We build toys for a large toy brand, which reopens our price every year and can move the order elsewhere. For its next season it wants a palm-sized caged quadcopter for children of eight and over, flown indoors. Beginners hit things. This craft should make a game of that: when it meets a floor, wall or ceiling it should carry on along the surface instead of catching and dropping. It is a cheap product, so it must go together quickly by hand and be sparing with pieces and tooling.

It joins a range that already has a 2.4 GHz handset and a USB charging lead. The lead contains the charger for one lithium cell (4.2 V) and ends in a two-pole plug with 1.25 mm between poles. Neither will change.

The child must be able to tell front from back in the air, and be warned before the charge runs out. A broken propeller should be replaceable at home. Parents expect that a child cannot get at the battery.

| Need | Target or limit |
|---|---|
| Yearly volume | 200,000 |
| Overall size | within 110 × 110 × 110 mm |
| Flying mass | 32 g at most |
| Supply and mean power in flight | 3.7 V nominal, 7.8 W |
| Flight on one charge | 5 minutes |
| Control range indoors | 15 m |
| Fall onto a hard floor, any side down | 1 m, and flies again |
| Access to the battery | only with a tool |
| Toy safety | EN 71-1 and EN 62115 |

The designer's answer:

**Touching a wall without tripping**

The odd requirement is to keep going along a surface, so I start there. A fixed cage rubs. At the 32 g limit the weight is 0.31 N; with friction of 0.3 at a radius of 54 mm that tips the craft with 0.31 × 0.3 × 54 = 5.0 mN m. If the cage turns freely on a pin of 0.7 mm radius, the same load drags with 0.07 mN m. So the cage becomes the wheel, on a cross axle through the body. It needs no drive: pitching the body tilts the thrust, and its level part rolls the cage along.

Two separate wheels would steer more easily on the floor, but a table edge could pass between them into the blades. I tie them with six cross rods and accept that the cage scrubs when it turns on the spot.

I make the cage 108 mm across and 95 mm over the hubs. Its nylon grows by up to 0.8 mm in room air, so it stays within 110 mm. The same thin sections give about a quarter more under the same knock than at 100 mm, since stiffness falls with the cube of length, but the blades have 9 mm of room instead of 5.

**Four rotors inside a turning cage**

The propellers are 37 mm, on a 40.5 mm square, so tips pass 3.5 mm apart. The blades run 12.4 mm above the axle and reach 40.9 mm from its centre line, or 40.3 mm beside the rims. The nearest part of the cage in that direction, the gussets inside the rims, begins at 49.2 mm. That leaves about 9 mm. Sideways, the small rings across the spokes leave 45.0 − 38.6 = 6.4 mm. Propellers of 42 mm on a 45 mm square would reach 45.2 mm from the axle's centre line, which leaves only 4 mm to the gussets.

For a cheap craft I take brushed coreless motors, 6 × 14 mm, with the propeller pressed straight on the 0.8 mm shaft. At 31 g I estimate hover at 29,000 rpm and 0.37 mN m. Torque and thrust rise with speed squared, so 34,000 rpm needs 0.37 × (34/29)² = 0.51 mN m and lifts 1.4 times as much. The motor runs free at 52,000 rpm on 3.7 V, which makes 0.68 mN m per ampere. At 34,000 rpm, 1.3 V is left over its 1.6 ohm: 0.8 A, or 0.54 mN m. That just matches, so full throttle is the motor's natural limit. The motor's own bushes carry the rotor.

The 0.37 mN m of hover takes 0.37 / 0.68 = 0.54 A; with losses and steering I count on 0.65 A. Four motors then take 2.6 A, or 9.6 W. A 250 mAh cell with nine tenths used gives 0.225 / 2.6 h = 5.2 minutes; 200 mAh would stop at 4.2. All four motors starting together draw 4 × 2.3 = 9.2 A, inside the cell's 12.5 A burst.

**A body in two mouldings**

A frame with a canopy, a belly cover and four motor cups would be seven mouldings. I split everything at one seam instead, 3.3 mm below the axle: pod, arms and motor cages are each half in an upper and half in a lower ABS shell. Each can is pressed into 5.90 mm seats in both shells, so it also dowels the arm's end. At 200,000 a year these are injection moulded. To avoid slides, the windows between the ribs of the motor cages are shut off by the mould halves themselves, at 3 degrees or more. Walls are 1 mm.

The cell lies on the belly floor with its middle 6.95 mm below the axle. Cell and motors pull down with 6.7 × 6.95 + 6.9 × 1.4 = 56 g mm, against 14 g mm up from the propellers, so the body hangs upright in the cage.

**The axle and its ends**

Take 20 N at each hub in a fall onto the rims. Two stub axles, each in a seat 4 mm long, would lever on the ABS with 20 × 32 / 4 = 160 N. One axle right through carries that moment in steel, and with both ends loaded alike the shells feel only the 20 N on each side. A fall onto one rim can put all 40 N on one hub. At 1.8 mm diameter the axle would then see 40 × 32 / 0.57 = 2,250 MPa where it leaves the pod. At 2.2 mm it sees 40 × 32 / 1.05 = 1,220 MPa, and the seat beside it takes about 100 N: 17 MPa on the collar's side, and 100 / (1.9 × 2.2) = 24 MPa on the plain one, which is shorter. Soft 420 stainless would bend at about 11 N, so it has to be hardened to 48 HRC (the model gives only the grade), where it yields at about 1,350 MPa. The notch at the collar's 0.1 mm fillet is still to be worked out.

Sideways, a 3.4 mm collar on the axle sits in a box in the upper shell and a notch in the lower, bearing on about 5 mm². With 50 N on one hub that is 10 MPa. The tighter place is the axle's 1.6 mm end face against the acetal sleeve: 50 / 2.01 = 25 MPa, still below yield. But 50 N isn't shown: it needs 5 mm to stop the body's 0.25 J, and the hub meets its sleeve after 0.3 mm.

A sleeve on each axle end takes a headed steel pin, and the pin is the hub's bearing: 1.4 mm in 1.65 mm. The sleeve is 4 mm across: 40 N on the hub bends it with 38 MPa at the axle's end, where 3.4 mm would see 61 MPa, close to yield. The nylon cage takes up moisture and grows 0.5 to 0.7 mm wider; the steel axle does not. Each hub therefore starts with 0.3 mm to its sleeve and 1.2 mm to the pin's head. Once the cage has grown by 0.7 mm these are 0.65 and 0.85 mm, so a blow from the side still ends on a sleeve. With 0.6 mm under the head it would pull on the far pin, which only its press fit holds. The head lies 0.6 mm below the hub's face, so a wall meets nylon first.

The wheels are PA6, moulded to open along the axle. The rods, also PA6, are moulded lying down, with split pins that snap through the rims. The propellers are PA6 too, one mould for each hand and each run in a light and a dark colour. Light in front and dark behind shows the child which way the craft faces. A finger can reach the blades, so their edges are 0.7 mm thick and rounded, thinning to 0.35 mm at the tips, which are rounded off; square edges of 0.5 mm would meet the skin with a sharp corner.

**Wires, board and closing up**

A board of 20 × 33 mm lies 0.35 mm above the axle; it is 0.6 mm thick, as 0.8 mm would leave only 0.15 mm there. It carries the processor, gyro, radio and motor switches, the slide switch and a two-pole 1.25 mm charging socket in the tail. Two lamps shine through windows in the bonnet and a red one aft; they flash when the cell runs low. The aerial is a 31 mm wire, a quarter wave at 2.4 GHz. Motor leads run up beside the can and through the hollow arm, clipped between two keys, to plugs under the board. Two foam pads between plugs and cell hold both in place.

The upper shell lies on its back, and everything up to step 3 goes in from one side:

1. The board with the cell already soldered on, and its two screws.
2. Motors, plugs and axle.
3. Pads and cell, the lower shell, and three screws.
4. Propellers and sleeves.
5. One wheel, six rods, the other wheel, and the two pins.

The screws can be reached between the rods, and a propeller pulls off its shaft inside the cage. The rod barbs have square ledges, so the cage is not meant to come apart again.

**Against the brief**

- **Size:** met as drawn, 108 × 108 × 95 mm, and 108.8 × 108.8 × 95.7 mm at most once the nylon has grown.
- **Mass:** not shown. The pieces add up to about 31 g, which leaves 1 g for leads, solder, the chips on the board and the water the nylon takes up; these are to be added up, and first mouldings weighed. The stiffer cage and thicker axle that the fall still needs are not in this, and take it over 32 g unless weight is saved elsewhere. Full throttle lifts only 1.4 times that, less what the blades' thicker edges take; whether it is enough to climb and steer is to be tested; if not, it needs stronger motors.
- **Power and flight time:** power missed, flight time to be tested. 31 g takes 9.6 W against 7.8 W, and before release this needs the buyer's answer. For the motors alone the cell gives 5.2 minutes at 31 g and 5.0 at 32 g (2.7 A, 10 W), with no reserve for what the blades' thicker edges take. The board's 45 mA makes that 5.1 and just under 5, so at 32 g it needs a larger cell, with its extra weight saved elsewhere.
- **Range:** to be tested.
- **Carrying on along surfaces:** to be tested. A craft lying on its side rests on a flat hub 15 mm across, and may slide instead of tipping back; if so, the hub needs a domed face.
- **Fall of 1 m:** missed on paper, to be tested, and my main doubt. The 25 g body brings 0.25 J. A steady 40 N stops it in 6.2 mm, and the blades have 9 mm, or 6.4 mm sideways. But a cage pushes back little at first: if its force rises evenly to 40 N it needs 2 × 0.25 / 40 = 12.5 mm, so a hard nose-first knock can still push it into the blades. With 40 N on one hub the axle is only a tenth below yield, before the notch at its collar is counted. A corner striking mid-rod yields the 1.3 mm shank at 4 N at best. I keep the cage light and let the board stop blocked motors after 0.3 s. Before release it needs thicker rods, stiffer rims and spokes that stop the body within 9 mm, a springy stop between hub and sleeve, and an axle and sleeves for the 2 × 0.25 / 0.009 = 56 N which that brings. An axle of 2.5 mm alone adds 0.7 g, and leads, solder and chips already take the last gram, so that weight must be saved elsewhere. The sizes are to be worked out; the model doesn't have them.
- **Battery access:** met, three screws.
- **Charging lead:** the socket matches in poles and spacing; fit and polarity are to be tested with the lead itself.
- **Front, back and low charge:** provided for; visibility to be tested.
- **Propeller change:** possible through the cage without tools; the pull it takes and the grip after refitting are to be tested.
- **Toy safety:** to be tested. Rods 52 mm apart let a finger in, so safety there rests on light nylon blades and the motor cut-out. The blade strikes before the cut-out acts, so the blades have thicker, rounded edges and rounded tips, which cost some thrust, and the box is to carry a warning to keep fingers, hair and eyes away. Before release a dummy finger must show that the blades don't cut at full speed. For EN 62115, the heat of cell and blocked motors is to be measured, and the shells must stay shut after a fall.
- **Volume:** moulding, heading and die cutting all suit 200,000 a year.
- **Cost:** not costed; it takes seven moulds, and assembly by hand is to be timed.

design.py (build123d, millimetres) builds the pieces and their assembly, and ends with product, the parts list, where each made piece names the folder of its shop programs. Its other words: bodies: what moves as one, the first standing still; joins: how the copies of a body hold; joints: a tree, each at 0 in the pose drawn; holds_by: the pair that keeps a setting, or hand, or load; stops: copies that meet at the end of a range; rolls: how it runs on the floor; rocks: how it rocks; cables: drawn only; order: each copy with the way it comes from, and how far; show: about six seconds of the product at work; along: threaded on before the wire is fixed; yearly: how many are made in a year; spec: the ratings, loads, sizes and flows of such a product; drives: what moves each axis; balances: it walks, flies, swims or balances; tolerances: datums, sizes and fits that matter, by piece. Part 1 of 2:

FILE: design.py
"""Caged mini quadcopter. X runs along the axle, the nose points to -Y; the core's heights count from the axle."""
import functools
import math

from build123d import *


# Cage wheel; its z runs along the axle from the middle of the craft
CAGE_R = 54
SPOKES = 6
CAGE_ANGLE = -22
RIM_WIDTH, RIM_THICK, RIM_FACE, RIM_ROUND = 2.1, 1.2, 26.5, 0.3
GUSSET_R, GUSSET_FLAT, GUSSET_ANGLE = 49.2, 3.4, 9
EJECTOR_PAD_D, EJECTOR_PAD_R = 1.6, 52.3
ROD_CIRCLE_R = 52.1
ROD_BOSS_D, ROD_BOSS_FACE, ROD_HOLE_D = 3.7, 23.5, 1.9
SPOKE_WIDTH, SPOKE_THICK, SPOKE_ROUND, SPOKE_END_R = 1.5, 1.1, 0.4, 49.9
SPOKE_FLARE = [(0.8, SPOKE_WIDTH), (0.9, 1.9), (1, 2.7)]  # place along the outer arc, and width
RING_R, RING_Z, RING_WIDTH, RING_THICK = 25.5, 45.6, 1.4, 1.2
BLEND_REACH, BLEND_THICK = 2.8, 0.7
HUB_D, HUB_FACE, HUB_THICK, HUB_FLARE = 15, 47.5, 1.3, 1.5
HUB_BOSS_D, HUB_BOSS_FACE, HUB_BORE = 4.8, 43.7, 1.65
DIMPLE_D, DIMPLE_FLOOR_D, DIMPLE_DEEP = 4, 2.8, 2.4
HUB_MARK_D, HUB_MARK_R, HUB_MARK_ANGLE, PIP_D, MARK_HIGH = 2.8, 5.1, -30, 1.2, 0.15  # round marks inside the hub, pips where the spokes cross the ring
RIM_MID = RIM_FACE - RIM_THICK / 2
HUB_MID = HUB_FACE - HUB_THICK / 2
LEAD_IN = 0.3

# Cross rod
ROD_D, ROD_COLLAR_D, ROD_FLANGE_D = 1.3, 2.4, 2.9
ROD_COLLAR, ROD_FLANGE = 4.6, 1.2
ROD_PROUD = 1
ROD_PIN_D, ROD_BARB, BARB_PLAY, BARB_LAND, BARB_RAMP = 1.9, 0.3, 0.1, 0.25, 25  # split pin that snaps through the rim
SLIT_ROOT, SLIT_TIP = 0.7, 1  # as the barbs pass, it closes by 0.6 at their ledge and by 0.86 at the tip

# Axle, its sleeves and the hub pins
AXLE_D = 2.2
AXLE_LENGTH = 77
COLLAR_D, COLLAR_WIDTH, COLLAR_AT = 3.4, 1, 10.3  # it takes a side crash either way, on 5 mm2 of the shells
SLEEVE_D, SLEEVE_LENGTH = 4, 10
PIN_HEAD_D, PIN_HEAD, PIN_HEAD_ROUND = 2.3, 0.6, 0.45  # sunk in the dimple, so that the nylon hub meets a wall first
PIN_D, PIN_DEEP = 1.4, 3.7
BORE_PRESS, LAND_PRESS = 0.02, 0.1  # interference over the crests of the knurls: in the sleeve's round bores, and at three lands in each, which crush
AXLE_BAND, PIN_BAND, BORE_BAND = 0.035, 0.02, 0.045  # plus or minus, over the crests and in a bore with its lands
END_PLAY = 0.3  # on each side of a hub
SWELL = 0.9  # further room under each pin's head, into which the nylon cage grows in room air
SLEEVE_START = HUB_BOSS_FACE - END_PLAY - SLEEVE_LENGTH
PIN_SEAT = HUB_FACE - DIMPLE_DEEP + END_PLAY + SWELL
PIN_LENGTH = PIN_SEAT - SLEEVE_START - SLEEVE_LENGTH + PIN_DEEP

# Pod
WALL, DRAFT, FIT_DRAFT = 1, 0.75, 0.55  # seats, pilot holes and sleeves have the lesser draft
SHUT_OFF = 3  # where the mould's halves slide shut on each other
SEAM, BELLY, BELLY_EDGE, FLOOR_WALL = -3.3, -12.7, 0.5, 1
NOSE = [(0, -20.7), (3.6, -20.2), (8.2, -18.4)]  # corners of the facets
POD_HALF = 12.7
TAIL_HALF, TAIL_Y, TAIL_ROUND = 9.6, 18.5, 2.6
# y, crown, half width of the roof, roof edge, height at ROOF_HALF, bulge of the flank
ROOF = [(-22, -0.5, 5.8, -0.6, -1.8, 0.4), (-17.5, 2.5, 5.3, 2.3, 0.2, 0.4), (-13, 5.2, 4.9, 5.0, 2.1, 0.4),
        (-7, 8.1, 4.6, 7.7, 4.2, -0.1), (0, 9.4, 4.4, 9.0, 5.1, -0.3), (7, 8.5, 4.2, 8.1, 4.7, 0.2),
        (14, 6.3, 4.1, 6.0, 2.6, 0.6), (21, 3.2, 4.1, 2.9, -0.6, 0.5)]
ROOF_HALF, ROOF_WALL, RECESS, SHOULDER_ROUND = 13.5, 1.35, 0.35, 0.8
SCREEN_FRONT, SCREEN_BACK, SCREEN_HALF = -13, 9, (4.1, 3.1)
SCOOP_FRONT, SCOOP_BACK, SCOOP_OUTER = (8.4, -15.2), (11.2, 7.5), 11.6
SCOOP_INNER = [(7.3, 6.2), (5.5, 0), (6.5, -9.5), (7.3, -13.2)]
HEADLAMP, HEADLAMP_SIZE = (6.1, -15.4), (1.7, 4.8)  # each headlamp is one open window in the bonnet, over and ahead of its LED

# Arms and motor cages; u runs outward along the arm from the motor's axis
MOTOR_XY = 20.25
ARM_WIDTH, ARM_HIGH, ARM_LENGTH, ARM_BLEND = 3.9, 4.2, 15, 0.5
KEY_U, KEY_LENGTH, KEY_SPAN, KEY_DEEP = -9.5, 2, 2.6, 0.8  # two keys clip the leads and tie the halves of an arm
BAND_R, BAND_HIGH, BUMPER_TIP, BUMPER_ROUND = 4.8, 4.5, 7.9, 1.5
CAP_R, CAP_THICK, CAP_HOLE = 3.5, 1, 3.6
RIB_WIDTH, RIB_ROOT, RIB_TIP, FOOT = 2.2, 4.95, 4.2, 0.9
LEG_U, LEAD_SLOT = 6, 1.8

# Coreless motor 6 x 14
MOTOR_D, MOTOR_LENGTH, MOTOR_TOP = 6, 14, 5.6
MOTOR_PRESS, UPPER_GRIP, LOWER_GRIP = 0.1, 2.8, 4.2  # interference at the bottom of a drafted seat, and its lengths; pressed into both shells, the can dowels them
SHAFT_D, SHAFT_OUT = 0.8, 6
END_CAP = 1.6
MOTOR_FOOT = MOTOR_TOP - MOTOR_LENGTH

# Propeller; its z counts from the plane of the blades
PROP_Z, PROP_HUB_D, PROP_HUB_TOP, PROP_HUB_FOOT = 12.4, 3.9, 2.9, -5
PROP_BORE, PROP_LANDS = 0.9, 0.72  # three lands in the bore crush on the shaft
# radius, width seen along the axis, angle of the blade, thickness of its rounded edges; the tip is rounded off
BLADE = [(1, 2.8, 24, 0.7), (3, 4.2, 24, 0.7), (6, 6.2, 23, 0.7), (9.5, 7.4, 20, 0.7), (13, 7.6, 17, 0.7), (16, 6.6, 15, 0.7),
         (17.8, 4.8, 14, 0.7), (18.3, 3.4, 13.7, 0.6), (18.5, 2.2, 13.5, 0.35)]
BLADE_CROWN = 0.1  # by which the middle is thicker than the edges

# Axle seats and screws
SEAT_INNER, SEAT_WIDTH, SEAT_OUTER, FIT = 10.8, 4.1, 12.2, 0.1
THRUST_INNER, THRUST_WIDTH = 8.2, 5.8  # the box round the axle's collar
SHELL_SCREWS = [(0, -18), (10.1, 4.3), (-10.1, 4.3)]
BOARD_SCREWS = [(0, -8.5), (0, 9.5)]
BOSS_D, PILOT_D, SPIGOT = 2.9, 1.1, 0.6
PILOT_DEPTHS = [4.8, 8, 8, 3.8, 4]  # each boss is cored up to the roof
POST_D, HEAD_ROOM_D, SCREW_HOLE_D, SCREW_SEAT = 4.7, 2.9, 1.6, -4.9
SCREW_D, SCREW_LENGTH, SCREW_HEAD_D, SCREW_HEAD = 1.4, 4, 2.7, 1.15  # TAPPING 1.4x4

# Battery and its bay; it is built in and charged through the tail
CELL_WIDTH, CELL_LENGTH, CELL_HIGH, CELL_FRONT = 15, 25, 9.5, -13  # 951525 pouch cell
CELL_HEAD = (13, 2, 5)  # its protection board, taped on at the front
CELL_LEAD_D, CELL_LEAD_X, CELL_LEAD_Z = 1, 3.4, -5.3  # AWG 26
BAY_PLAY, GUIDE_YS, GUIDE_HIGH, GUIDE_THICK = 0.25, (-7.5, 8.5), 3.5, 1.1
FRONT_STOP_X, REAR_STOP_WIDTH = 4.5, 10
VENT, VENT_PITCH, VENT_YS = (1.4, 6), 3.6, (-5, 6)
PAD, PAD_ROUND = (13, 6, 3), 1.5  # foam, as cut; one lies under each pair of motor plugs, which squeeze it by a third
FLOOR = BELLY + FLOOR_WALL
CELL_TOP = FLOOR + CELL_HIGH

# Control board, its switch and its sockets
BOARD_Z, BOARD_THICK, BOARD_HOLE_D = 1.45, 0.6, 1.6
BOARD_EDGE = [(6, -15.2), (7.6, -14.2), (9.9, -9.4), (9.9, -3.2), (7.7, -3.2), (7.7, 6.4), (9.9, 6.4), (9.9, 10.3), (6.9, 16.8), (6.9, 18.1)]
BOARD_REST = (10.8, -4.7)
LEAD_D, AERIAL_AT, AERIAL_HOLE_D = 0.45, (-7.5, 12.6), 0.6
CELL_PAD_Y, CELL_HOLE_D = -11.5, 0.8
HEADLAMP_LED = (6, -13)  # under the window's rear end, where the bonnet is high enough to clear it
MOTOR_SOCKET, MOTOR_SOCKET_AT, MOTOR_POLES = (4.5, 4.2, 1.4), (4.7, 7.6), 1.2  # Pico-EZmate header 78171-0002
MOTOR_PLUG, PLUG_NECK, PLUG_MATED, PLUG_GRIP = (3, 3, 1.4), (0.7, 2.2), 1.65, 0.04  # Pico-EZmate plug 78172-0002
CHARGE_SOCKET, CHARGE_MOUTH, CHARGE_X, CHARGE_FACE = (4.25, 5.5, 3.5), (3.3, 3.6, 2.5), 4.7, 18.4  # PicoBlade header 53048-0210
CHARGE_POLES, CHARGE_PINS_BACK, CHARGE_HOLE_D = 1.25, 4.45, 0.5
SWITCH, SWITCH_AT, SWITCH_TRAVEL = (6.7, 2.6, 1.4), (-2.4, 16.05), 1.5  # slide switch on the PCM12 pattern
KNOB, PEG_PITCH, PEG_HOLE_D = (1.3, 2.5, 0.8), 3, 0.9  # the knob stands 1.4 out of the tail
TAIL_OPENING, TAIL_WALL, TAIL_LAMP = 14.1, 1.1, (3.2, 1.2)
BOARD_TOP = BOARD_Z + BOARD_THICK

TAN_DRAFT, TAN_FIT_DRAFT, TAN_SHUT_OFF = (math.tan(math.radians(angle)) for angle in (DRAFT, FIT_DRAFT, SHUT_OFF))
WINDOW_R = CAP_R + (MOTOR_TOP - SEAM - BAND_HIGH / 2) * TAN_SHUT_OFF
# name, x and y side, hand (1: anticlockwise from above), angle of the blades
ROTORS = [("front left", 1, -1, -1, 133), ("front right", -1, -1, 1, 40), ("rear right", -1, 1, -1, 134), ("rear left", 1, 1, 1, 123)]
ARM_PLACES = [Location((sx * MOTOR_XY, sy * MOTOR_XY, 0), math.degrees(math.atan2(sy, sx))) for _, sx, sy, _, _ in ROTORS]
SOCKET_PLACES = [Location((sx * MOTOR_SOCKET_AT[0], sy * MOTOR_SOCKET_AT[1], BOARD_Z), 90 - 90 * sx) for _, sx, sy, _, _ in ROTORS]
ON_FOOT, HANGING = (Align.CENTER, Align.CENTER, Align.MIN), (Align.CENTER, Align.CENTER, Align.MAX)


def level(z):
    return Plane.XY.offset(z)


def polar(r, angle):
    return r * math.cos(math.radians(angle)), r * math.sin(math.radians(angle))


# ---------------------------------------------------------------- cage
def dome_line():
    """The middle line of a spoke in the XZ plane: a flat arc from the axis to the ring, a full one on to the rim."""
    flat = Edge.make_tangent_arc((0, 0, HUB_MID), (1, 0, 0), (RING_R, 0, RING_Z))
    return flat, Edge.make_tangent_arc(flat @ 1, flat % 1, (SPOKE_END_R, 0, RIM_MID))


def spoke():
    """One spoke, with its flare into the rim and its blends into the ring."""
    flat, full = dome_line()
    path = Wire([flat.trim(0.2, 1), full.trim(0, SPOKE_FLARE[0][0])])
    with BuildPart() as part:
        with BuildSketch(Plane(path @ 0, x_dir=(0, 1, 0), z_dir=path % 0)):
            RectangleRounded(SPOKE_WIDTH, SPOKE_THICK, SPOKE_ROUND)
        sweep(path=path)
        for at, width in SPOKE_FLARE:
            with BuildSketch(Plane(full @ at, x_dir=(0, 1, 0), z_dir=full % at)):
                RectangleRounded(width, SPOKE_THICK, SPOKE_ROUND)
        loft()
        along = flat % 1
        with BuildSketch(Plane(flat @ 1, x_dir=along, z_dir=along.cross(Vector(0, 1, 0)))):
            Rectangle(2 * BLEND_REACH, 2 * BLEND_REACH)
            with GridLocations(2 * BLEND_REACH + 0.2, 2 * BLEND_REACH + 0.2, 2, 2):
                Circle(BLEND_REACH - 0.1, mode=Mode.SUBTRACT)
        extrude(amount=BLEND_THICK / 2, both=True)
    return part.part


@functools.cache
def make_cage_wheel():
    rim_inner, rim_back = CAGE_R - RIM_WIDTH, RIM_FACE - RIM_THICK
    with BuildPart() as wheel:
        # rim with gussets and ejector pads
        with BuildSketch(level(rim_back)):
            Circle(CAGE_R)
            Circle(rim_inner, mode=Mode.SUBTRACT)
            with PolarLocations(0, SPOKES):
                Polygon((GUSSET_R, -GUSSET_FLAT / 2), polar(rim_inner + 0.1, -GUSSET_ANGLE), (CAGE_R - 0.5, 0),
                        polar(rim_inner + 0.1, GUSSET_ANGLE), (GUSSET_R, GUSSET_FLAT / 2), align=None)
            with PolarLocations(EJECTOR_PAD_R, SPOKES, 180 / SPOKES):
                Circle(EJECTOR_PAD_D / 2)
        extrude(amount=RIM_THICK)
        fillet([e for e in wheel.edges().filter_by(GeomType.CIRCLE) if abs(e.radius - CAGE_R) < 1e-6], RIM_ROUND)
        with BuildSketch(level(ROD_BOSS_FACE)):
            with PolarLocations(ROD_CIRCLE_R, SPOKES):
                Circle(ROD_BOSS_D / 2)
        extrude(amount=RIM_MID - ROD_BOSS_FACE)
        # hub disc, flared toward each spoke
        with BuildSketch(level(HUB_FACE - HUB_THICK)):
            Circle(HUB_D / 2)
            with PolarLocations(HUB_D / 2, SPOKES):
                Polygon((-0.6, -2), (HUB_FLARE / 3, -1), (HUB_FLARE, -0.4), (HUB_FLARE, 0.4), (HUB_FLARE / 3, 1), (-0.6, 2), align=None)
        extrude(amount=HUB_THICK)
        with Locations((0, 0, HUB_BOSS_FACE)):
            Cylinder(HUB_BOSS_D / 2, HUB_MID - HUB_BOSS_FACE, align=ON_FOOT)
        # small ring and spokes
        with BuildSketch(Plane.XZ):
            with Locations((RING_R, RING_Z)):
                RectangleRounded(RING_WIDTH, RING_THICK, 0.45)
        revolve(axis=Axis.Z)
        with PolarLocations(0, SPOKES):
            add(spoke())
        with Locations((0, 0, RING_Z)), PolarLocations(RING_R, SPOKES):
            Cylinder(PIP_D / 2, RING_THICK / 2 + MARK_HIGH, align=ON_FOOT)
        with Locations((0, 0, HUB_FACE - HUB_THICK)), PolarLocations(HUB_MARK_R, 2, HUB_MARK_ANGLE):
            Cylinder(HUB_MARK_D / 2, MARK_HIGH, align=ON_FOOT, mode=Mode.SUBTRACT)
        # bearing bore, dimple and rod holes, each with a lead-in
        Cylinder(HUB_BORE / 2, 2 * CAGE_R, mode=Mode.SUBTRACT)
        with Locations((0, 0, HUB_FACE - DIMPLE_DEEP)):
            Cone(DIMPLE_FLOOR_D / 2, DIMPLE_D / 2, DIMPLE_DEEP, align=ON_FOOT, mode=Mode.SUBTRACT)
        with Locations((0, 0, HUB_BOSS_FACE)):
            Cone(HUB_BORE / 2 + LEAD_IN, HUB_BORE / 2, LEAD_IN, align=ON_FOOT, mode=Mode.SUBTRACT)
        with Locations((0, 0, ROD_BOSS_FACE)), PolarLocations(ROD_CIRCLE_R, SPOKES):
            Cylinder(ROD_HOLE_D / 2, RIM_FACE - ROD_BOSS_FACE, align=ON_FOOT, mode=Mode.SUBTRACT)
            Cone(ROD_HOLE_D / 2 + LEAD_IN / 2, ROD_HOLE_D / 2, LEAD_IN, align=ON_FOOT, mode=Mode.SUBTRACT)
    return wheel.part


@functools.cache
def make_cross_rod():
    pin_r, shoulder, ledge, tip = ROD_PIN_D / 2, ROD_BOSS_FACE, RIM_FACE + BARB_PLAY, RIM_FACE + ROD_PROUD
    with BuildPart() as rod:
        with BuildSketch():
            Polygon((0, 0), (ledge, 0), (ledge, pin_r), (shoulder, pin_r), (shoulder, ROD_FLANGE_D / 2), (shoulder - ROD_FLANGE, ROD_FLANGE_D / 2),
                    (shoulder - 2 * ROD_FLANGE, ROD_COLLAR_D / 2), (shoulder - ROD_COLLAR, ROD_COLLAR_D / 2),
                    (shoulder - ROD_COLLAR - LEAD_IN, ROD_D / 2), (0, ROD_D / 2), align=None)
        revolve(axis=Axis.X)
        # two barbs with a ramp; squeezed together, they pass the round hole
        for start, length, taper in ((ledge, BARB_LAND, 0), (ledge + BARB_LAND, tip - ledge - BARB_LAND, BARB_RAMP)):
            with BuildSketch(Plane.YZ.offset(start)):
                SlotOverall(ROD_PIN_D + 2 * ROD_BARB, ROD_PIN_D)
            extrude(amount=length, taper=taper)
        # the slit flares under the barbs, where the legs move most
        with BuildSketch():
            with BuildLine():
                root = shoulder + SLIT_ROOT / 2
                Polyline((root, SLIT_ROOT / 2), (ledge, SLIT_ROOT / 2), (tip, SLIT_TIP / 2), (tip, -SLIT_TIP / 2), (ledge, -SLIT_ROOT / 2), (root, -SLIT_ROOT / 2))
                ThreePointArc((root, -SLIT_ROOT / 2), (shoulder, 0), (root, SLIT_ROOT / 2))
            make_face()
        extrude(amount=ROD_FLANGE_D, both=True, mode=Mode.SUBTRACT)
        mirror(about=Plane.YZ)
    return rod.part


@functools.cache
def make_axle():
    with BuildPart() as axle:
        Cylinder(AXLE_D / 2, AXLE_LENGTH)
        chamfer(axle.edges().filter_by(GeomType.CIRCLE), LEAD_IN)
        with Locations((0, 0, COLLAR_AT)):
            Cylinder(COLLAR_D / 2, COLLAR_WIDTH)
        fillet(axle.edges(Select.LAST).filter_by(GeomType.CIRCLE), 0.1)
    return axle.part


def sleeve_web():
    """Where the solid web between the sleeve's two bores begins and ends."""
    return AXLE_LENGTH / 2 - SLEEVE_START, SLEEVE_LENGTH - PIN_DEEP


@functools.cache
def make_axle_sleeve():
    """The axle enters at z = 0 and the hub pin at the other end; both bottom on the web, from which the outside is drafted both ways."""
    deep, pin_floor = sleeve_web()
    parting = (deep + pin_floor) / 2
    foot_r, shoulder_r = (SLEEVE_D / 2 - run * TAN_FIT_DRAFT for run in (parting, SLEEVE_LENGTH - parting))
    with BuildPart() as sleeve:
        with BuildSketch(Plane.XZ):
            Polygon((0, 0), (foot_r, 0), (SLEEVE_D / 2, parting), (shoulder_r, SLEEVE_LENGTH), (0, SLEEVE_LENGTH), align=None)
        revolve(axis=Axis.Z)
        # two bores, each with three lands and a lead-in
        for d, mouth, depth in ((AXLE_D, Plane.XY, deep), (PIN_D, -level(SLEEVE_LENGTH), PIN_DEEP)):
            with BuildSketch(mouth):
                Circle((d - BORE_PRESS) / 2)
                RegularPolygon((d - LAND_PRESS) / 2, 3, major_radius=False, mode=Mode.INTERSECT)
            extrude(amount=depth, mode=Mode.SUBTRACT)
            with Locations(mouth):
                Cone((d + LEAD_IN) / 2, (d - LEAD_IN) / 2, 1.5 * LEAD_IN, align=ON_FOOT, mode=Mode.SUBTRACT)
    return sleeve.part


@functools.cache
def make_hub_pin():
    """The cage's bearing. Its head, on z = 0, keeps the hub from springing off."""
    with BuildPart() as pin:
        Cylinder(PIN_HEAD_D / 2, PIN_HEAD, align=ON_FOOT)
        fillet(pin.edges().group_by(Axis.Z)[-1], PIN_HEAD_ROUND)
        with Locations((0, 0, -PIN_LENGTH)):
            Cylinder(PIN_D / 2, PIN_LENGTH, align=ON_FOOT)
        chamfer(pin.edges().group_by(Axis.Z)[0], LEAD_IN)
    return pin.part


# ---------------------------------------------------------------- pod
@functools.cache
def pod_plan(inset):
    """The pod's outline at the seam."""
    with BuildSketch() as plan:
        with BuildLine():
            Polyline(*NOSE)
            ThreePointArc(NOSE[-1], (POD_HALF, 1), (TAIL_HALF, TAIL_Y))
            Line((TAIL_HALF, TAIL_Y), (0, TAIL_Y))
            mirror(about=Plane.YZ)
        make_face()
        if inset:
            offset(amount=-inset, kind=Kind.INTERSECTION)
        fillet(plan.vertices().group_by(Axis.Y)[-1].filter_by(lambda v: abs(v.X) > 1), max(TAIL_ROUND - inset, 0.3))
    return plan.sketch


@functools.cache
def roof(drop):
    """All that lies under the canopy's top, lowered by drop."""
    with BuildPart() as dome:
        for y, crown, half, edge, side, bulge in ROOF:
            with BuildSketch(Plane.XZ.offset(-y).shift_origin((0, y, -drop))):
                with BuildLine():
                    ThreePointArc((-half, edge), (0, crown), (half, edge))
                    for s in (1, -1):
                        Bezier((s * half, edge), (s * (half + ROOF_HALF) / 2, (edge + side) / 2 + 2 * bulge), (s * ROOF_HALF, side))
                    Polyline((ROOF_HALF, side), (ROOF_HALF, BELLY), (-ROOF_HALF, BELLY), (-ROOF_HALF, side))
                make_face()
        loft()
    return dome.part


@functools.cache
def canopy(inset=0, drop=0):
    """The pod above the seam; with inset and drop, the room inside it."""
    with BuildPart() as pod:
        with BuildSketch(level(SEAM)):
            add(pod_plan(inset))
        extrude(amount=14, taper=DRAFT)
        add(roof(drop), mode=Mode.INTERSECT)
        if not inset:
            walls = pod.faces().filter_by(lambda f: f.geom_type != GeomType.BSPLINE)
            tops = pod.faces().filter_by(GeomType.BSPLINE)
            fillet([e for e in tops.edges() if e in walls.edges() and (e @ 0.5).Y > NOSE[-1][1]], SHOULDER_ROUND)
    return pod.part


@functools.cache
def belly(inset=0):
    """The pod below the seam; with inset, the room inside it. It is drawn on its back and turned over."""
    with BuildPart() as pod:
        with BuildSketch():
            add(pod_plan(inset))
        extrude(amount=SEAM - BELLY - FLOOR_WALL * inset / WALL, taper=DRAFT)
        if not inset:
            chamfer(pod.edges().group_by(Axis.Z)[-1], BELLY_EDGE)
    return Pos(0, 0, SEAM) * Rot(0, 180, 0) * pod.part


def recesses():
    """The windscreen and the two scoops, sunk into the canopy's top."""
    with BuildPart() as sunk:
        with BuildSketch():
            with BuildLine():
                front, back = (SCREEN_HALF[0], SCREEN_FRONT), (SCREEN_HALF[1], SCREEN_BACK)
                ThreePointArc(front, (SCREEN_HALF[1] + 0.35, 0), back)
                ThreePointArc(back, (0, SCREEN_BACK + 1), (-back[0], back[1]))
                ThreePointArc((-back[0], back[1]), (-SCREEN_HALF[1] - 0.35, 0), (-front[0], front[1]))
                Line((-front[0], front[1]), front)
            make_face()
            for s in (1, -1):
                with BuildLine():
                    front, back = (s * SCOOP_FRONT[0], SCOOP_FRONT[1]), (s * SCOOP_BACK[0], SCOOP_BACK[1])
                    ThreePointArc(front, (s * SCOOP_OUTER, 0), back)
                    Spline(back, *[(s * x, y) for x, y in SCOOP_INNER], front)
                make_face()
        extrude(amount=12, dir=(0, 0, 1))
        add(roof(RECESS), mode=Mode.SUBTRACT)
    return sunk.part


# ---------------------------------------------------------------- arms and motor cages
def cage_end(side):
    """Where the motor ends: its top for the upper shell (side 1), its foot for the lower (side -1)."""
    return MOTOR_TOP if side > 0 else MOTOR_FOOT


@functools.cache
def window_cone(side):
    """The room between the ribs of a motor cage: drafted inside the band, and a shut-off from there to the cap."""
    with BuildPart() as room:
        with BuildSketch(Plane.XZ):
            Polygon((0, SEAM), (WINDOW_R + BAND_HIGH / 2 * TAN_DRAFT, SEAM), (WINDOW_R, SEAM + side * BAND_HIGH / 2),
                    (CAP_R, cage_end(side)), (0, cage_end(side)), align=None)
        revolve(axis=Axis.Z)
    return room.part


def rib(root, tip, stop):
    """A rib that rises or hangs from the seam to stop; root and tip are its length and width there."""
    lean_x, lean_y = (root[0] - tip[0]) / 2, (root[1] - tip[1]) / 2
    with BuildPart() as part:
        with Locations((0, 0, SEAM)):
            Wedge(root[0], abs(stop - SEAM), root[1], lean_x, lean_y, root[0] - lean_x, root[1] - lean_y,
                  rotation=(math.copysign(90, stop - SEAM), 0, 0), align=(Align.CENTER, Align.MIN, Align.CENTER))
    return part.part


def inner_ribs(side):
    """What stands inside the band of the ribs and the leg. The core forms these flanks, so their draft runs the other way."""
    end = cage_end(side)
    with BuildPart() as ribs:
        for turn in (0, 90, 180, 270):
            width = (ARM_WIDTH if (side, turn) == (-1, 180) else RIB_WIDTH) - 0.55
            with Locations(Location(polar(BAND_R - 1.3, turn), turn)):
                add(rib((3, width), (3, width + 2 * abs(end - SEAM) * TAN_DRAFT), end))
        add(window_cone(side), mode=Mode.INTERSECT)
    return ribs.part


@functools.cache
def arm(side):
    """Half an arm with half a motor cage, about the motor's axis."""
    end = cage_end(side)
    cap = end + side * CAP_THICK
    with BuildPart() as half:
        # band with its bumper loop, and the arm
        with BuildSketch(level(SEAM)):
            with BuildLine():
                tip = BUMPER_TIP - BUMPER_ROUND
                lean = math.degrees(math.acos((BAND_R - BUMPER_ROUND) / tip))
                nose = CenterArc((tip, 0), BUMPER_ROUND, -lean, 2 * lean)
                band = CenterArc((0, 0), BAND_R, lean, 360 - 2 * lean)
                Line(nose @ 1, band @ 0)
                Line(band @ 1, nose @ 0)
            make_face()
        extrude(amount=side * BAND_HIGH / 2, taper=DRAFT)
        fillet(half.edges().group_by(Axis.Z)[-1 if side > 0 else 0], 0.25)
        with BuildSketch(Plane.YZ.offset(-ARM_LENGTH)) as section:
            with Locations((0, SEAM)):
                Trapezoid(ARM_WIDTH, ARM_HIGH / 2, 90 - DRAFT, rotation=90 - 90 * side, align=(Align.CENTER, Align.MIN))
            fillet(section.vertices().group_by(Axis.Y)[-1 if side > 0 else 0], 0.4)
        extrude(amount=ARM_LENGTH - MOTOR_D / 2)
        with BuildSketch(level(SEAM)):
            Polygon((RIB_TIP + 0.3, -1.7), (BUMPER_TIP - 1.1, -0.4), (BUMPER_TIP - 1.1, 0.4), (RIB_TIP + 0.3, 1.7), align=None)
        extrude(amount=side * BAND_HIGH / 2, taper=-DRAFT, mode=Mode.SUBTRACT)
        # four ribs; below, the side ones run on as feet, and a leg takes the leads
        for turn, root_r, stop in ((0, RIB_TIP + 0.2, cap), (90, RIB_ROOT, cap if side > 0 else cap - FOOT)):
            add(rib((2 * root_r, RIB_WIDTH), (2 * RIB_TIP, RIB_WIDTH - 2 * abs(stop - SEAM) * TAN_DRAFT), stop), rotation=(0, 0, turn))
        if side < 0:
            with BuildSketch(level(SEAM)):
                with Locations((-LEG_U / 2 - 1, 0)):
                    RectangleRounded(LEG_U - 2, ARM_WIDTH - 2 * FIT, 0.4)
            extrude(amount=cap - SEAM, taper=DRAFT)
            with BuildSketch(level(cap)):
                Circle(MOTOR_D / 2 - 0.2)
            extrude(amount=-FOOT, mode=Mode.SUBTRACT)
        with BuildSketch(level(end)):
            Circle(CAP_R - FIT / 2)
        extrude(amount=side * CAP_THICK)
        add(window_cone(side), mode=Mode.SUBTRACT)
        add(inner_ribs(side))
        # motor seat, with a lead-in to where it grips the can
        with BuildSketch(Plane.XZ):
            length = UPPER_GRIP if side > 0 else LOWER_GRIP
            loose_r, grip_r, grip_z = MOTOR_D / 2 + 0.03, (MOTOR_D - MOTOR_PRESS) / 2, end - side * length
            Polygon((0, SEAM), (loose_r + LEAD_IN, SEAM), (loose_r + 0.07, SEAM + side * LEAD_IN), (loose_r, grip_z - side * LEAD_IN),
                    (grip_r + length * TAN_FIT_DRAFT, grip_z), (grip_r, end), (CAP_HOLE / 2, end), (CAP_HOLE / 2, cap), (0, cap), align=None)
        revolve(axis=Axis.Z, mode=Mode.SUBTRACT)
        add(lead_way(side), mode=Mode.SUBTRACT)
        if side > 0:
            with BuildSketch(level(SEAM)):
                add(arm_keys())
            extrude(amount=-KEY_DEEP, taper=2 * SHUT_OFF)
    return half.part


def arm_keys():
    """The two keys at the seam; the motor's two leads are pressed in between them."""
    with BuildSketch() as keys:
        with Locations((KEY_U, 0)):
            Rectangle(KEY_LENGTH, KEY_SPAN)
            Rectangle(KEY_LENGTH, 2 * LEAD_D, mode=Mode.SUBTRACT)
    return keys.sketch


@functools.cache
def lead_way(side):
    """The channel in half an arm. Above, the keys narrow it; below, it has their pocket and goes on down the leg, as a funnel, to the motor's foot."""
    with BuildPart() as way:
        with BuildSketch(level(SEAM)):
            with Locations((-BAND_R, 0)):
                Rectangle(ARM_LENGTH - BAND_R, ARM_WIDTH - 2 * WALL, align=(Align.MAX, Align.CENTER))
        extrude(amount=side * (ARM_HIGH / 2 - WALL), taper=DRAFT)
        if side > 0:
            with BuildSketch(level(SEAM)):
                add(arm_keys())
            extrude(amount=ARM_HIGH / 2, mode=Mode.SUBTRACT)
        else:
            with BuildSketch(level(SEAM)):
                with Locations((KEY_U, 0)):
                    Rectangle(KEY_LENGTH, KEY_SPAN)
            extrude(amount=-KEY_DEEP - FIT, taper=DRAFT)
            with BuildSketch(level(SEAM)):
                Rectangle(LEG_U - WALL + FIT, LEAD_SLOT, align=(Align.MAX, Align.CENTER))
            extrude(amount=MOTOR_FOOT - CAP_THICK - SEAM, taper=2 * DRAFT)
    return way.part


# ---------------------------------------------------------------- shells
def tapered(d, high):
    """Radii at the foot and the top of a boss or hole with draft that is d across at its narrow end."""
    return d / 2 + abs(high) * TAN_DRAFT, d / 2


def axle_slot():
    """A slot through both flanks, open to the seam and round over the axle."""
    with BuildPart() as slot:
        with BuildSketch(Plane.YZ):
            with BuildLine():
                r = AXLE_D / 2
                Polyline((-r, 0), (-r + SEAM * TAN_SHUT_OFF, SEAM), (r - SEAM * TAN_SHUT_OFF, SEAM), (r, 0))
                ThreePointArc((r, 0), (0, r), (-r, 0))
            make_face()
        extrude(amount=POD_HALF + 1, both=True)
    return slot.part


def opening_half(z):
    """Half the width of the tail's opening at that height."""
    return TAIL_OPENING / 2 + (BOARD_TOP - z) * TAN_SHUT_OFF


def tail_opening():
    """The board's end lies in it, with the switch and the charging socket under it and the tail lamp in a notch over it."""
    with BuildPart() as opening:
        with BuildSketch(Plane.XZ.offset(-TAIL_Y - 1)):
            lamp, top = TAIL_LAMP[0] / 2, BOARD_TOP + FIT
            Polygon((0, SEAM), (opening_half(SEAM), SEAM), (opening_half(top), top), (lamp, top), (lamp - FIT, BOARD_TOP + TAIL_LAMP[1]), (0, BOARD_TOP + TAIL_LAMP[1]), align=None)
            mirror(about=Plane.YZ)
        extrude(amount=3)
    return opening.part


def tail_panel():
    """It rises from the belly into the tail's opening, with notches for the switch's knob and the charging socket."""
    top = BOARD_Z - FIT
    with BuildPart() as panel:
        with Locations((0, TAIL_Y - TAIL_WALL / 2)):
            add(rib((2 * (opening_half(SEAM) - FIT), TAIL_WALL), (2 * (opening_half(top) - FIT), TAIL_WALL - 2 * (top - SEAM) * TAN_DRAFT), top))
        with BuildSketch(level(BOARD_Z - SWITCH[2])):
            with Locations((SWITCH_AT[0], TAIL_Y)):
                Rectangle(KNOB[0] + SWITCH_TRAVEL + 2 * LEAD_IN, 4 * WALL)
        extrude(amount=SWITCH[2], taper=-SHUT_OFF, mode=Mode.SUBTRACT)
        with BuildSketch(level(BOARD_Z - CHARGE_SOCKET[2] - FIT)):
            with Locations((CHARGE_X - CHARGE_SOCKET[0] / 2 - FIT, TAIL_Y)):
                Rectangle(TAIL_HALF, 4 * WALL, align=(Align.MIN, Align.CENTER))
        extrude(amount=CHARGE_SOCKET[2] + FIT, taper=-SHUT_OFF, mode=Mode.SUBTRACT)
    return panel.part


def thrust_box():
    """It hangs from the roof round the axle's collar: a cheek on either side of it, tied by two webs."""
    with BuildPart() as box:
        with BuildSketch(level(SEAM)):
            with Locations((THRUST_INNER, 0)):
                Rectangle(SEAT_OUTER - THRUST_INNER, THRUST_WIDTH, align=(Align.MIN, Align.CENTER))
        extrude(amount=11, taper=-DRAFT)
        with BuildSketch(level(SEAM)):
            with Locations((COLLAR_AT, 0)):
                RectangleRounded(COLLAR_WIDTH + 2 * FIT, COLLAR_D + 4 * FIT, 0.2)
        extrude(amount=11, taper=DRAFT, mode=Mode.SUBTRACT)
    return box.part


def blend_arms(pod, side):
    """The pod with its four half arms, blended into its walls."""
    with BuildPart() as frame:
        add(pod)
        with Locations(*ARM_PLACES):
            add(arm(side))
        fillet([e for e in frame.edges(Select.NEW) if side * (e.center().Z - SEAM) > FIT and any(f.distance_to(e @ 0.5) < 1e-4 for f in pod.faces())], ARM_BLEND)
    return frame.part


@functools.cache
def upper_room():
    """The room under the canopy, less what stands in it."""
    with BuildPart() as room:
        add(canopy(WALL, ROOF_WALL))
        # screw bosses, each tied to its wall
        for x, y in SHELL_SCREWS:
            with BuildSketch(level(SEAM)):
                with Locations(Location((x, y), math.copysign(90, y) if x == 0 else 90 - math.copysign(90, x))):
                    SlotCenterPoint((1.5, 0), (0, 0), BOSS_D + 2 * FIT)
            extrude(amount=11, taper=-DRAFT, mode=Mode.SUBTRACT)
        # the axle's seats: a plain one, and the box that takes its collar
        with BuildSketch(level(SEAM)):
            with Locations((-SEAT_INNER - 1, 0)):
                Rectangle(2, SEAT_WIDTH)
        extrude(amount=11, taper=-DRAFT, mode=Mode.SUBTRACT)
        add(thrust_box(), mode=Mode.SUBTRACT)
        # posts and side rests of the board
        with Locations(*[(x, y, BOARD_TOP) for x, y in BOARD_SCREWS]):
            Cone(*tapered(BOSS_D, 7)[::-1], 7, align=ON_FOOT, mode=Mode.SUBTRACT)
        with BuildSketch(level(BOARD_TOP)):
            with Locations((0, BOARD_REST[1])), GridLocations(2 * BOARD_REST[0], 0, 2, 1):
                Rectangle(3, WALL)
        extrude(amount=5, taper=-DRAFT, mode=Mode.SUBTRACT)
    return room.part


@functools.cache
def make_upper_shell():
    with BuildPart() as shell:
        add(blend_arms(canopy(), 1))
        add(recesses(), mode=Mode.SUBTRACT)
        add(upper_room(), mode=Mode.SUBTRACT)
        with Locations(*ARM_PLACES):
            add(lead_way(1), mode=Mode.SUBTRACT)
        add(axle_slot(), mode=Mode.SUBTRACT)
        add(tail_opening(), mode=Mode.SUBTRACT)
        with BuildSketch():
            with Locations((0, HEADLAMP[1])), GridLocations(2 * HEADLAMP[0], 0, 2, 1):
                SlotOverall(HEADLAMP_SIZE[1], HEADLAMP_SIZE[0], rotation=90)
        extrude(amount=6, mode=Mode.SUBTRACT)
        # spigots that centre the lower shell, and the screws' pilot holes
        with Locations(*[(x, y, SEAM - SPIGOT) for x, y in SHELL_SCREWS]):
            Cone(BOSS_D / 2 - 0.15, BOSS_D / 2, SPIGOT, align=ON_FOOT)
        for (x, y), deep in zip(SHELL_SCREWS + BOARD_SCREWS, PILOT_DEPTHS):
            with Locations((x, y, BOARD_TOP if (x, y) in BOARD_SCREWS else SEAM - SPIGOT)):
                Cone(PILOT_D / 2 + 0.02, PILOT_D / 2 + 0.02 - deep * TAN_FIT_DRAFT, deep, align=ON_FOOT, mode=Mode.SUBTRACT)
    return shell.part


def tongues():
    """The middle and the length of each tongue under the axle."""
    return [(side * (inner + SEAT_OUTER) / 2, SEAT_OUTER - inner) for side, inner in ((1, THRUST_INNER), (-1, SEAT_INNER - WALL))]


def bay_ribs():
    """Guides beside the cell and stops at both its ends, each with a lead-in."""
    front, back = CELL_FRONT - CELL_HEAD[1] - BAY_PLAY, CELL_FRONT + CELL_LENGTH + BAY_PLAY
    with BuildPart() as ribs:
        with BuildSketch(level(FLOOR + GUIDE_HIGH)):
            with Locations((0, front - GUIDE_THICK / 2)), GridLocations(2 * FRONT_STOP_X + 5, 0, 2, 1):
                Rectangle(5, GUIDE_THICK)
            with Locations(*[(0, y) for y in GUIDE_YS]), GridLocations(CELL_WIDTH + 2 * BAY_PLAY + 5, 0, 2, 1):
                Rectangle(5, GUIDE_THICK)
            with Locations((0, back + GUIDE_THICK / 2)):
                Rectangle(REAR_STOP_WIDTH, GUIDE_THICK)
        extrude(amount=-GUIDE_HIGH, taper=-DRAFT)
        extrude(ribs.faces().group_by(Axis.Z)[-1], amount=2 * LEAD_IN, taper=25)
    return ribs.part


@functools.cache
def lower_room():
    """The room in the belly, less what stands in it."""
    with BuildPart() as room:
        add(belly(WALL))
        # screw posts, each tied to its wall
        for x, y in SHELL_SCREWS:
            with BuildSketch(level(SEAM)):
                with Locations(Location((x, y), math.copysign(90, y) if x == 0 else 90 - math.copysign(90, x))):
                    SlotCenterPoint((1.5, 0), (0, 0), POST_D)
            extrude(amount=FLOOR - SEAM, taper=-DRAFT, mode=Mode.SUBTRACT)
        # the wall under the tail's panel, ribs under the axle's tongues, and the battery's bay
        with BuildSketch(level(SEAM)):
            with Locations((0, TAIL_Y)):
                Rectangle(2 * opening_half(SEAM), 2 * TAIL_WALL)
            for x, length in tongues():
                with Locations((x, 0)):
                    Rectangle(length, AXLE_D - FIT)
        extrude(amount=FLOOR - SEAM, taper=-DRAFT, mode=Mode.SUBTRACT)
        add(bay_ribs(), mode=Mode.SUBTRACT)
    return room.part


@functools.cache
def make_lower_shell():
    with BuildPart() as shell:
        add(blend_arms(belly(), -1))
        add(lower_room(), mode=Mode.SUBTRACT)
        with Locations(*ARM_PLACES):
            add(lead_way(-1), mode=Mode.SUBTRACT)
        add(tail_panel())
        # tongues that rise in the slots and shut the axle in; the longer one takes its collar in a notch
        for x, length in tongues():
            with Locations((x, 0)):
                add(rib((length, AXLE_D - FIT), (length - FIT, AXLE_D - 2 * FIT), -AXLE_D / 6))
        Cylinder(AXLE_D / 2, 2 * POD_HALF, rotation=(0, 90, 0), mode=Mode.SUBTRACT)
        with Locations((COLLAR_AT, 0)):
            Cylinder(COLLAR_D / 2 + FIT, COLLAR_WIDTH + FIT, rotation=(0, 90, 0), mode=Mode.SUBTRACT)
        # screw holes: room for the head, clearance hole, seat of the spigot
        with Locations(*[(x, y, BELLY) for x, y in SHELL_SCREWS]):
            Cone(*tapered(HEAD_ROOM_D, SCREW_SEAT - BELLY), SCREW_SEAT - BELLY, align=ON_FOOT, mode=Mode.SUBTRACT)
            Cylinder(SCREW_HOLE_D / 2, SEAM - BELLY, align=ON_FOOT, mode=Mode.SUBTRACT)
        with Locations(*[(x, y, SEAM - SPIGOT) for x, y in SHELL_SCREWS]):
            Cone(BOSS_D / 2 - 0.1, BOSS_D / 2 + 0.03, SPIGOT, align=ON_FOOT, mode=Mode.SUBTRACT)
        # vents under the battery
        with BuildSketch(level(BELLY)):
            with Locations(*[(0, y) for y in VENT_YS]), GridLocations(VENT_PITCH, 0, 3, 1):
                SlotOverall(VENT[1], VENT[0], rotation=90)
        extrude(amount=FLOOR_WALL, mode=Mode.SUBTRACT)
    return shell.part


# ---------------------------------------------------------------- board and pad
@functools.cache
def board_outline():
    with BuildSketch() as outline:
        Polygon(*BOARD_EDGE, *[(-x, y) for x, y in reversed(BOARD_EDGE)], align=None)
        fillet(outline.vertices(), 0.6)
    return outline.sketch


@functools.cache
def make_control_board():
    with BuildPart() as board:
        with BuildSketch():
            add(board_outline())
            with Locations(*BOARD_SCREWS):
                Circle(BOARD_HOLE_D / 2, mode=Mode.SUBTRACT)
            with Locations((0, CELL_PAD_Y)), GridLocations(2 * CELL_LEAD_X, 0, 2, 1):
                Circle(CELL_HOLE_D / 2, mode=Mode.SUBTRACT)
            with Locations((CHARGE_X, CHARGE_FACE - CHARGE_PINS_BACK)), GridLocations(CHARGE_POLES, 0, 2, 1):
                Circle(CHARGE_HOLE_D / 2, mode=Mode.SUBTRACT)
            with Locations(SWITCH_AT), GridLocations(PEG_PITCH, 0, 2, 1):
                Circle(PEG_HOLE_D / 2, mode=Mode.SUBTRACT)
            with Locations(AERIAL_AT):
                Circle(AERIAL_HOLE_D / 2, mode=Mode.SUBTRACT)
        extrude(amount=BOARD_THICK)
    return board.part


@functools.cache
def make_foam_pad():
    with BuildPart() as pad:
        with BuildSketch():
            RectangleRounded(PAD[0], PAD[1], PAD_ROUND)
        extrude(amount=PAD[2])
    return pad.part


# ---------------------------------------------------------------- propellers
def blade_slope(angle, hand):
    return hand * math.tan(math.radians(angle))


def propeller(hand):
    """Hand 1 turns anticlockwise from above: the blade on +X leads, and is high, on +Y."""
    with BuildPart() as blade:
        for r, width, angle, edge in BLADE:
            with BuildSketch(Plane.YZ.offset(r)):
                with BuildLine():
                    low = -edge / 2
                    y, out = width / 2 + low, width / 2 - low / 3  # where an edge's round begins, and its control points
                    z, rise = y * blade_slope(angle, hand), out * blade_slope(angle, hand)
                    Bezier((-y, -z - low), (-out, -rise - low), (-out, -rise + low), (-y, -z + low))
                    Line((-y, -z + low), (y, z + low))
                    Bezier((y, z + low), (out, rise + low), (out, rise - low), (y, z - low))
                    Bezier((y, z - low), (0, edge / 2 + 2 * BLADE_CROWN), (-y, -z - low))
                make_face()
        loft()
    hub_r, dome = PROP_HUB_D / 2, PROP_HUB_D * 0.4
    bore_r, bore_top = PROP_BORE / 2, MOTOR_TOP + SHAFT_OUT - PROP_Z
    with BuildPart() as prop:
        with BuildSketch(Plane.XZ) as half:
            Polygon((0, PROP_HUB_FOOT), (hub_r - 0.1, PROP_HUB_FOOT), (hub_r, -1.2), (hub_r, PROP_HUB_TOP), (0, PROP_HUB_TOP), align=None)
            fillet(half.vertices().group_by(Axis.Y)[-1].sort_by(Axis.X)[-1], dome)
        revolve(axis=Axis.Z)
        with PolarLocations(0, 2):
            add(blade.part)
        with BuildSketch(level(PROP_HUB_FOOT)):
            Circle(bore_r)
            RegularPolygon(PROP_LANDS / 2, 3, major_radius=False, mode=Mode.INTERSECT)
        extrude(amount=bore_top - PROP_HUB_FOOT, mode=Mode.SUBTRACT)
        with Locations((0, 0, PROP_HUB_FOOT)):
            Cone(bore_r + LEAD_IN, bore_r - LEAD_IN, 2 * LEAD_IN, align=ON_FOOT, mode=Mode.SUBTRACT)
    return prop.part


@functools.cache
def make_propeller_cw():
    return propeller(-1)


@functools.cache
def make_propeller_ccw():
    return propeller(1)


# ---------------------------------------------------------------- bought parts
def turned(*outline):
    with BuildPart() as part:
        with BuildSketch(Plane.XZ):
            Polygon(*outline, align=None)
        revolve(axis=Axis.Z)
    return part.part


@functools.cache
def make_motor_can():
    """Steel can with its fixed magnet and two sintered bushes; z = 0 is its front face."""
    r, bush_r, foot = MOTOR_D / 2, SHAFT_D / 2 + 0.02, END_CAP - MOTOR_LENGTH
    return turned((bush_r, 0.6), (1, 0.6), (1, 0), (r - 0.3, 0), (r, -0.3), (r, foot), (r - 0.25, foot), (r - 0.25, -0.5), (1, -0.5),
                  (1, -2.2), (2.1, -2.2), (2.1, -10.2), (1, -10.2), (1, -10.5), (bush_r, -10.5), (bush_r, -9), (0.6, -9), (0.6, -1), (bush_r, -1))


@functools.cache
def make_motor_end_cap():
    """It carries the brushes and the two leads."""
    r, foot, top = MOTOR_D / 2, -MOTOR_LENGTH, END_CAP - MOTOR_LENGTH
    return turned((0, foot), (r - 0.3, foot), (r - 0.05, foot + 0.3), (r - 0.05, top), (r - 0.25, top), (r - 0.25, top + 0.6), (1.9, top + 0.6), (1.9, foot + 0.8), (0, foot + 0.8))


@functools.cache
def make_motor_shaft():
    r, foot = SHAFT_D / 2, 0.85 - MOTOR_LENGTH
    return turned((0, foot), (r, foot), (r, SHAFT_OUT - 0.15), (r - 0.15, SHAFT_OUT), (0, SHAFT_OUT))


@functools.cache
def make_motor_winding():
    """Self-supporting cup winding on its commutator."""
    r = SHAFT_D / 2
    return turned((r, -12.8), (0.7, -12.8), (0.7, -11.6), (2.6, -11.6), (2.6, -2), (2.25, -2), (2.25, -10.8), (0.9, -10.8), (0.9, -10.55), (r, -10.55))


@functools.cache
def make_battery():
    """Pouch cell with its protection board; it lies on z = 0, and the pouch begins at y = 0."""
    with BuildPart() as cell:
        Box(CELL_WIDTH, CELL_LENGTH, CELL_HIGH, align=(Align.CENTER, Align.MIN, Align.MIN))
        fillet(cell.edges(), 1)
        with Locations((0, 0, CELL_HIGH / 2)):
            Box(*CELL_HEAD, align=(Align.CENTER, Align.MAX, Align.CENTER))
        fillet(cell.edges().group_by(Axis.Y)[0], 0.5)
    return cell.part


def plug_outline(play):
    """A motor's plug, keyed by a cut corner; the leads leave its neck toward +X."""
    with BuildSketch() as outline:
        with Locations((MOTOR_SOCKET[0] / 2 - PLUG_NECK[0] - MOTOR_PLUG[0] / 2, 0)):
            Rectangle(MOTOR_PLUG[0] + play, MOTOR_PLUG[1] + play)
        chamfer(outline.vertices().group_by(Axis.X)[0].sort_by(Axis.Y)[0], 0.6)
        with Locations((MOTOR_SOCKET[0] / 2, 0)):
            Rectangle(2 * PLUG_NECK[0], PLUG_NECK[1] + play, align=(Align.MAX, Align.CENTER))
    return outline.sketch


@functools.cache
def make_motor_socket():
    """It hangs under z = 0, and its plug goes straight up into it."""
    with BuildPart() as socket:
        Box(*MOTOR_SOCKET, align=HANGING)
        with BuildSketch(level(MOTOR_PLUG[2] - PLUG_MATED)):
            add(plug_outline(-PLUG_GRIP))
        extrude(amount=-MOTOR_PLUG[2], mode=Mode.SUBTRACT)
    return socket.part


@functools.cache
def make_motor_plug():
    with BuildPart() as plug:
        with BuildSketch(level(-PLUG_MATED)):
            add(plug_outline(0))
        extrude(amount=MOTOR_PLUG[2])
        chamfer(plug.edges().group_by(Axis.Z)[-1], LEAD_IN)
    return plug.part


@functools.cache
def make_charging_socket():
    """It hangs under z = 0 with its keyed mouth at y = 0; two pins stand in the mouth and go on through the board."""
    back_from_mouth = (Align.CENTER, Align.MAX, Align.CENTER)
    with BuildPart() as socket:
        with Locations((0, 0, -CHARGE_SOCKET[2] / 2)):
            Box(*CHARGE_SOCKET, align=back_from_mouth)
            Box(*CHARGE_MOUTH, align=back_from_mouth, mode=Mode.SUBTRACT)
        with Locations((0, 0, -CHARGE_SOCKET[2])):
            Box(CHARGE_POLES, CHARGE_MOUTH[1] / 2, CHARGE_SOCKET[2] / 2, align=back_from_mouth, mode=Mode.SUBTRACT)
        with GridLocations(CHARGE_POLES, 0, 2, 1):
            with Locations((0, -1, -CHARGE_SOCKET[2] / 3)):
                Box(0.3, CHARGE_MOUTH[1], 0.5, align=back_from_mouth)
            with Locations((0, -CHARGE_PINS_BACK, 0)):
                Cylinder(CHARGE_HOLE_D / 2 - 0.05, BOARD_THICK + 1, align=ON_FOOT)
    return socket.part


@functools.cache
def make_switch_body():
    """It hangs under z = 0, on two pegs."""
    with BuildPart() as body:
        Box(*SWITCH, align=HANGING)
        with GridLocations(PEG_PITCH, 0, 2, 1):
            Cylinder(0.375, 0.5, align=ON_FOOT)
        with Locations((0, 0, -SWITCH[2] / 2)):
            Box(3 + SWITCH_TRAVEL, 1.6, 0.9, mode=Mode.SUBTRACT)
            Box(1.5 + SWITCH_TRAVEL, SWITCH[1], 0.9, align=(Align.CENTER, Align.MIN, Align.CENTER), mode=Mode.SUBTRACT)
    return body.part


@functools.cache
def make_switch_slider():
    with BuildPart() as slider:
        Box(3, 1.5, 0.8)
        Box(KNOB[0], SWITCH[1] / 2 + KNOB[1], KNOB[2], align=(Align.CENTER, Align.MIN, Align.CENTER))
    return slider.part

@functools.cache
def make_screw():
    with BuildPart() as screw:
        Cylinder(SCREW_HEAD_D / 2, SCREW_HEAD, align=ON_FOOT)
        fillet(screw.edges().group_by(Axis.Z)[-1], 0.5)
        add(turned((0, 0), (0, -SCREW_LENGTH), (0.15, -SCREW_LENGTH), (SCREW_D / 2, 1.1 - SCREW_LENGTH), (SCREW_D / 2, 0)))
        with BuildSketch(level(SCREW_HEAD)):
            Rectangle(1.5, 0.35)
            Rectangle(0.35, 1.5)
        extrude(amount=-0.6, mode=Mode.SUBTRACT)
    return screw.part


# ---------------------------------------------------------------- places and leads
CORE = Pos(0, 0, CAGE_R)
CAGE = CORE * Rot(CAGE_ANGLE, 0, 0)
MOTOR_PLACES = [CORE * place * Pos(0, 0, MOTOR_TOP) for place in ARM_PLACES]
PROP_PLACES = [CORE * Pos(sx * MOTOR_XY, sy * MOTOR_XY, PROP_Z) * Rot(0, 0, angle) for _, sx, sy, _, angle in ROTORS]
SLIDER_AT = (SWITCH_AT[0] - SWITCH_TRAVEL / 2, SWITCH_AT[1], CAGE_R + BOARD_Z - SWITCH[2] / 2)  # switched on
PROPS = ["Front propeller CW-1", "Front propeller CCW-1", "Rear propeller CW-1", "Rear propeller CCW-1"]


def placed(place, *way):
    """Points and directions of a cable, given in the coordinates of a place on the core."""
    turn = Location((0, 0, 0), place.orientation)
    return [["core", list((CORE * place * Pos(*at)).position), list((turn * Pos(*to)).position)] for at, to in way]


def motor_lead(k, side, colour):
    """From the end cap round a relief loop between the feet, up the leg, between the arm's keys and up into its plug. Side 1 is the farther from the axle."""
    _, sx, sy, _, _ = ROTORS[k]
    v, bend, leg = side * sx * sy * LEAD_D / 2, 1.55, WALL - LEG_U + 0.75
    loop, clipped = MOTOR_FOOT - 0.05, SEAM + LEAD_D
    in_arm = placed(ARM_PLACES[k], ((leg + 2 * bend, v, MOTOR_FOOT), (0, 0, -1)), ((leg + bend, v, loop - bend), (-1, 0, 0)), ((leg, v, loop), (0, 0, 1)),
                    ((leg, v, SEAM - bend), (0, 0, 1)), ((leg - bend, v, SEAM), (-1, 0, 0)), ((KEY_U, v, clipped), (-1, 0, 0)), ((WALL - ARM_LENGTH, v, clipped), (-1, 0, 0)))
    in_plug = placed(SOCKET_PLACES[k], ((MOTOR_SOCKET[0] / 2, side * sx * sy * MOTOR_POLES / 2, MOTOR_PLUG[2] / 2 - PLUG_MATED), (-1, 0, 0)))
    return {"d": LEAD_D, "finish": colour + " plastic", "through": in_arm + in_plug}


def cell_lead(side, colour):
    """From the protection board round a loop in the nose to its pad."""
    x, y, top = side * CELL_LEAD_X, CELL_FRONT - CELL_HEAD[1], BOARD_Z - CELL_LEAD_D / 2
    bend = (top - CELL_LEAD_Z) / 2
    return {"d": CELL_LEAD_D, "finish": colour + " plastic", "through": placed(
        Pos(), ((x, y, CELL_LEAD_Z), (0, -1, 0)), ((x, y - bend, top - bend), (0, 0, 1)), ((x, y, top), (0, 1, 0)), ((x, CELL_PAD_Y, top), (0, 1, 0)))}


def aerial():
    """A quarter wave of 31 mm, under the canopy."""
    (x, y), high = AERIAL_AT, BOARD_TOP + 1.6
    return {"d": LEAD_D, "finish": "white plastic", "through": placed(
        Pos(), ((x, y, BOARD_TOP), (0, 0, 1)), ((x + 0.6, y - 1.7, high), (0.3, -1, 0.1)), ((-3.5, 4, high + 1.5), (0, -1, 0)),
        ((-3.5, -8, high + 0.8), (0, -1, -0.2)), ((2.5, -12.3, high - 0.3), (1, -0.2, 0)))}


if __name__ == "__main__":
    assembly = Compound(children=[
        CORE * make_upper_shell(),  # Upper shell-1
        CORE * make_lower_shell(),  # Lower shell-1
        CORE * Pos(0, 0, BOARD_Z) * make_control_board(),  # Control board-1
        CORE * Pos(*SWITCH_AT, BOARD_Z) * make_switch_body(),  # Switch body-1
        Pos(*SLIDER_AT) * make_switch_slider(),  # Switch slider-1
        CORE * Pos(CHARGE_X, CHARGE_FACE, BOARD_Z) * make_charging_socket(),  # Charging socket-1
        *[CORE * place * make_motor_socket() for place in SOCKET_PLACES],  # Motor socket
        *[CORE * place * make_motor_plug() for place in SOCKET_PLACES],  # Motor plug
        *[CORE * Pos(0, s * MOTOR_SOCKET_AT[1], CELL_TOP) * make_foam_pad() for s in (-1, 1)],  # Foam pad
        CORE * Pos(0, CELL_FRONT, FLOOR) * make_battery(),  # Battery-1
        *[CORE * Pos(x, y, BOARD_Z) * Rot(180, 0, 0) * make_screw() for x, y in BOARD_SCREWS],  # Board screw
        *[CORE * Pos(x, y, SCREW_SEAT) * Rot(180, 0, 0) * make_screw() for x, y in SHELL_SCREWS],  # Shell screw
        *[place * make_motor_can() for place in MOTOR_PLACES],  # Motor can
        *[place * make_motor_end_cap() for place in MOTOR_PLACES],  # Motor end cap
        *[place * make_motor_shaft() for place in MOTOR_PLACES],  # Motor shaft
        *[place * make_motor_winding() for place in MOTOR_PLACES],  # Motor winding
        PROP_PLACES[0] * make_propeller_cw(),  # Front propeller CW-1
        PROP_PLACES[1] * make_propeller_ccw(),  # Front propeller CCW-1
        PROP_PLACES[2] * make_propeller_cw(),  # Rear propeller CW-1
        PROP_PLACES[3] * make_propeller_ccw(),  # Rear propeller CCW-1
        CORE * Rot(0, 90, 0) * make_axle(),  # Axle-1
        *[CORE * Rot(0, 90 * s, 0) * Pos(0, 0, SLEEVE_START) * make_axle_sleeve() for s in (1, -1)],  # Axle sleeve
        *[CORE * Rot(0, 90 * s, 0) * Pos(0, 0, PIN_SEAT) * make_hub_pin() for s in (1, -1)],  # Hub pin
        *[CAGE * Rot(0, 90 * s, 0) * make_cage_wheel() for s in (1, -1)],  # Cage wheel
        *[CAGE * Rot(360 / SPOKES * k, 0, 0) * Pos(0, 0, ROD_CIRCLE_R) * make_cross_rod() for k in range(SPOKES)],  # Cross rod
    ])

MOTOR = "coreless DC motor 0614, 3.7 V, 1 A, 52000 rpm, 1.6 ohm"
PACK = "LiPo battery 951525, 3.7 V 250 mAh, 25C and 50C in bursts, with protection circuit, PTC thermistor and two leads"
SLIDE_SWITCH = "changeover slide switch, PCM12 pattern with 2.5 mm knob and detent, 6 V 0.3 A"
RODS = [f"Cross rod-{k + 1}" for k in range(SPOKES)]
ROTOR_JOINTS = [f"{name} rotor" for name, *_ in ROTORS]
UP, DOWN = [0, 0, 1], [0, 0, -1]


def spin(turns):
    return {joint: hand * 360 * turns for joint, (_, _, _, hand, _) in zip(ROTOR_JOINTS, ROTORS)}


product = {
    "name": "Caged mini quadcopter",
    "yearly": 200000,
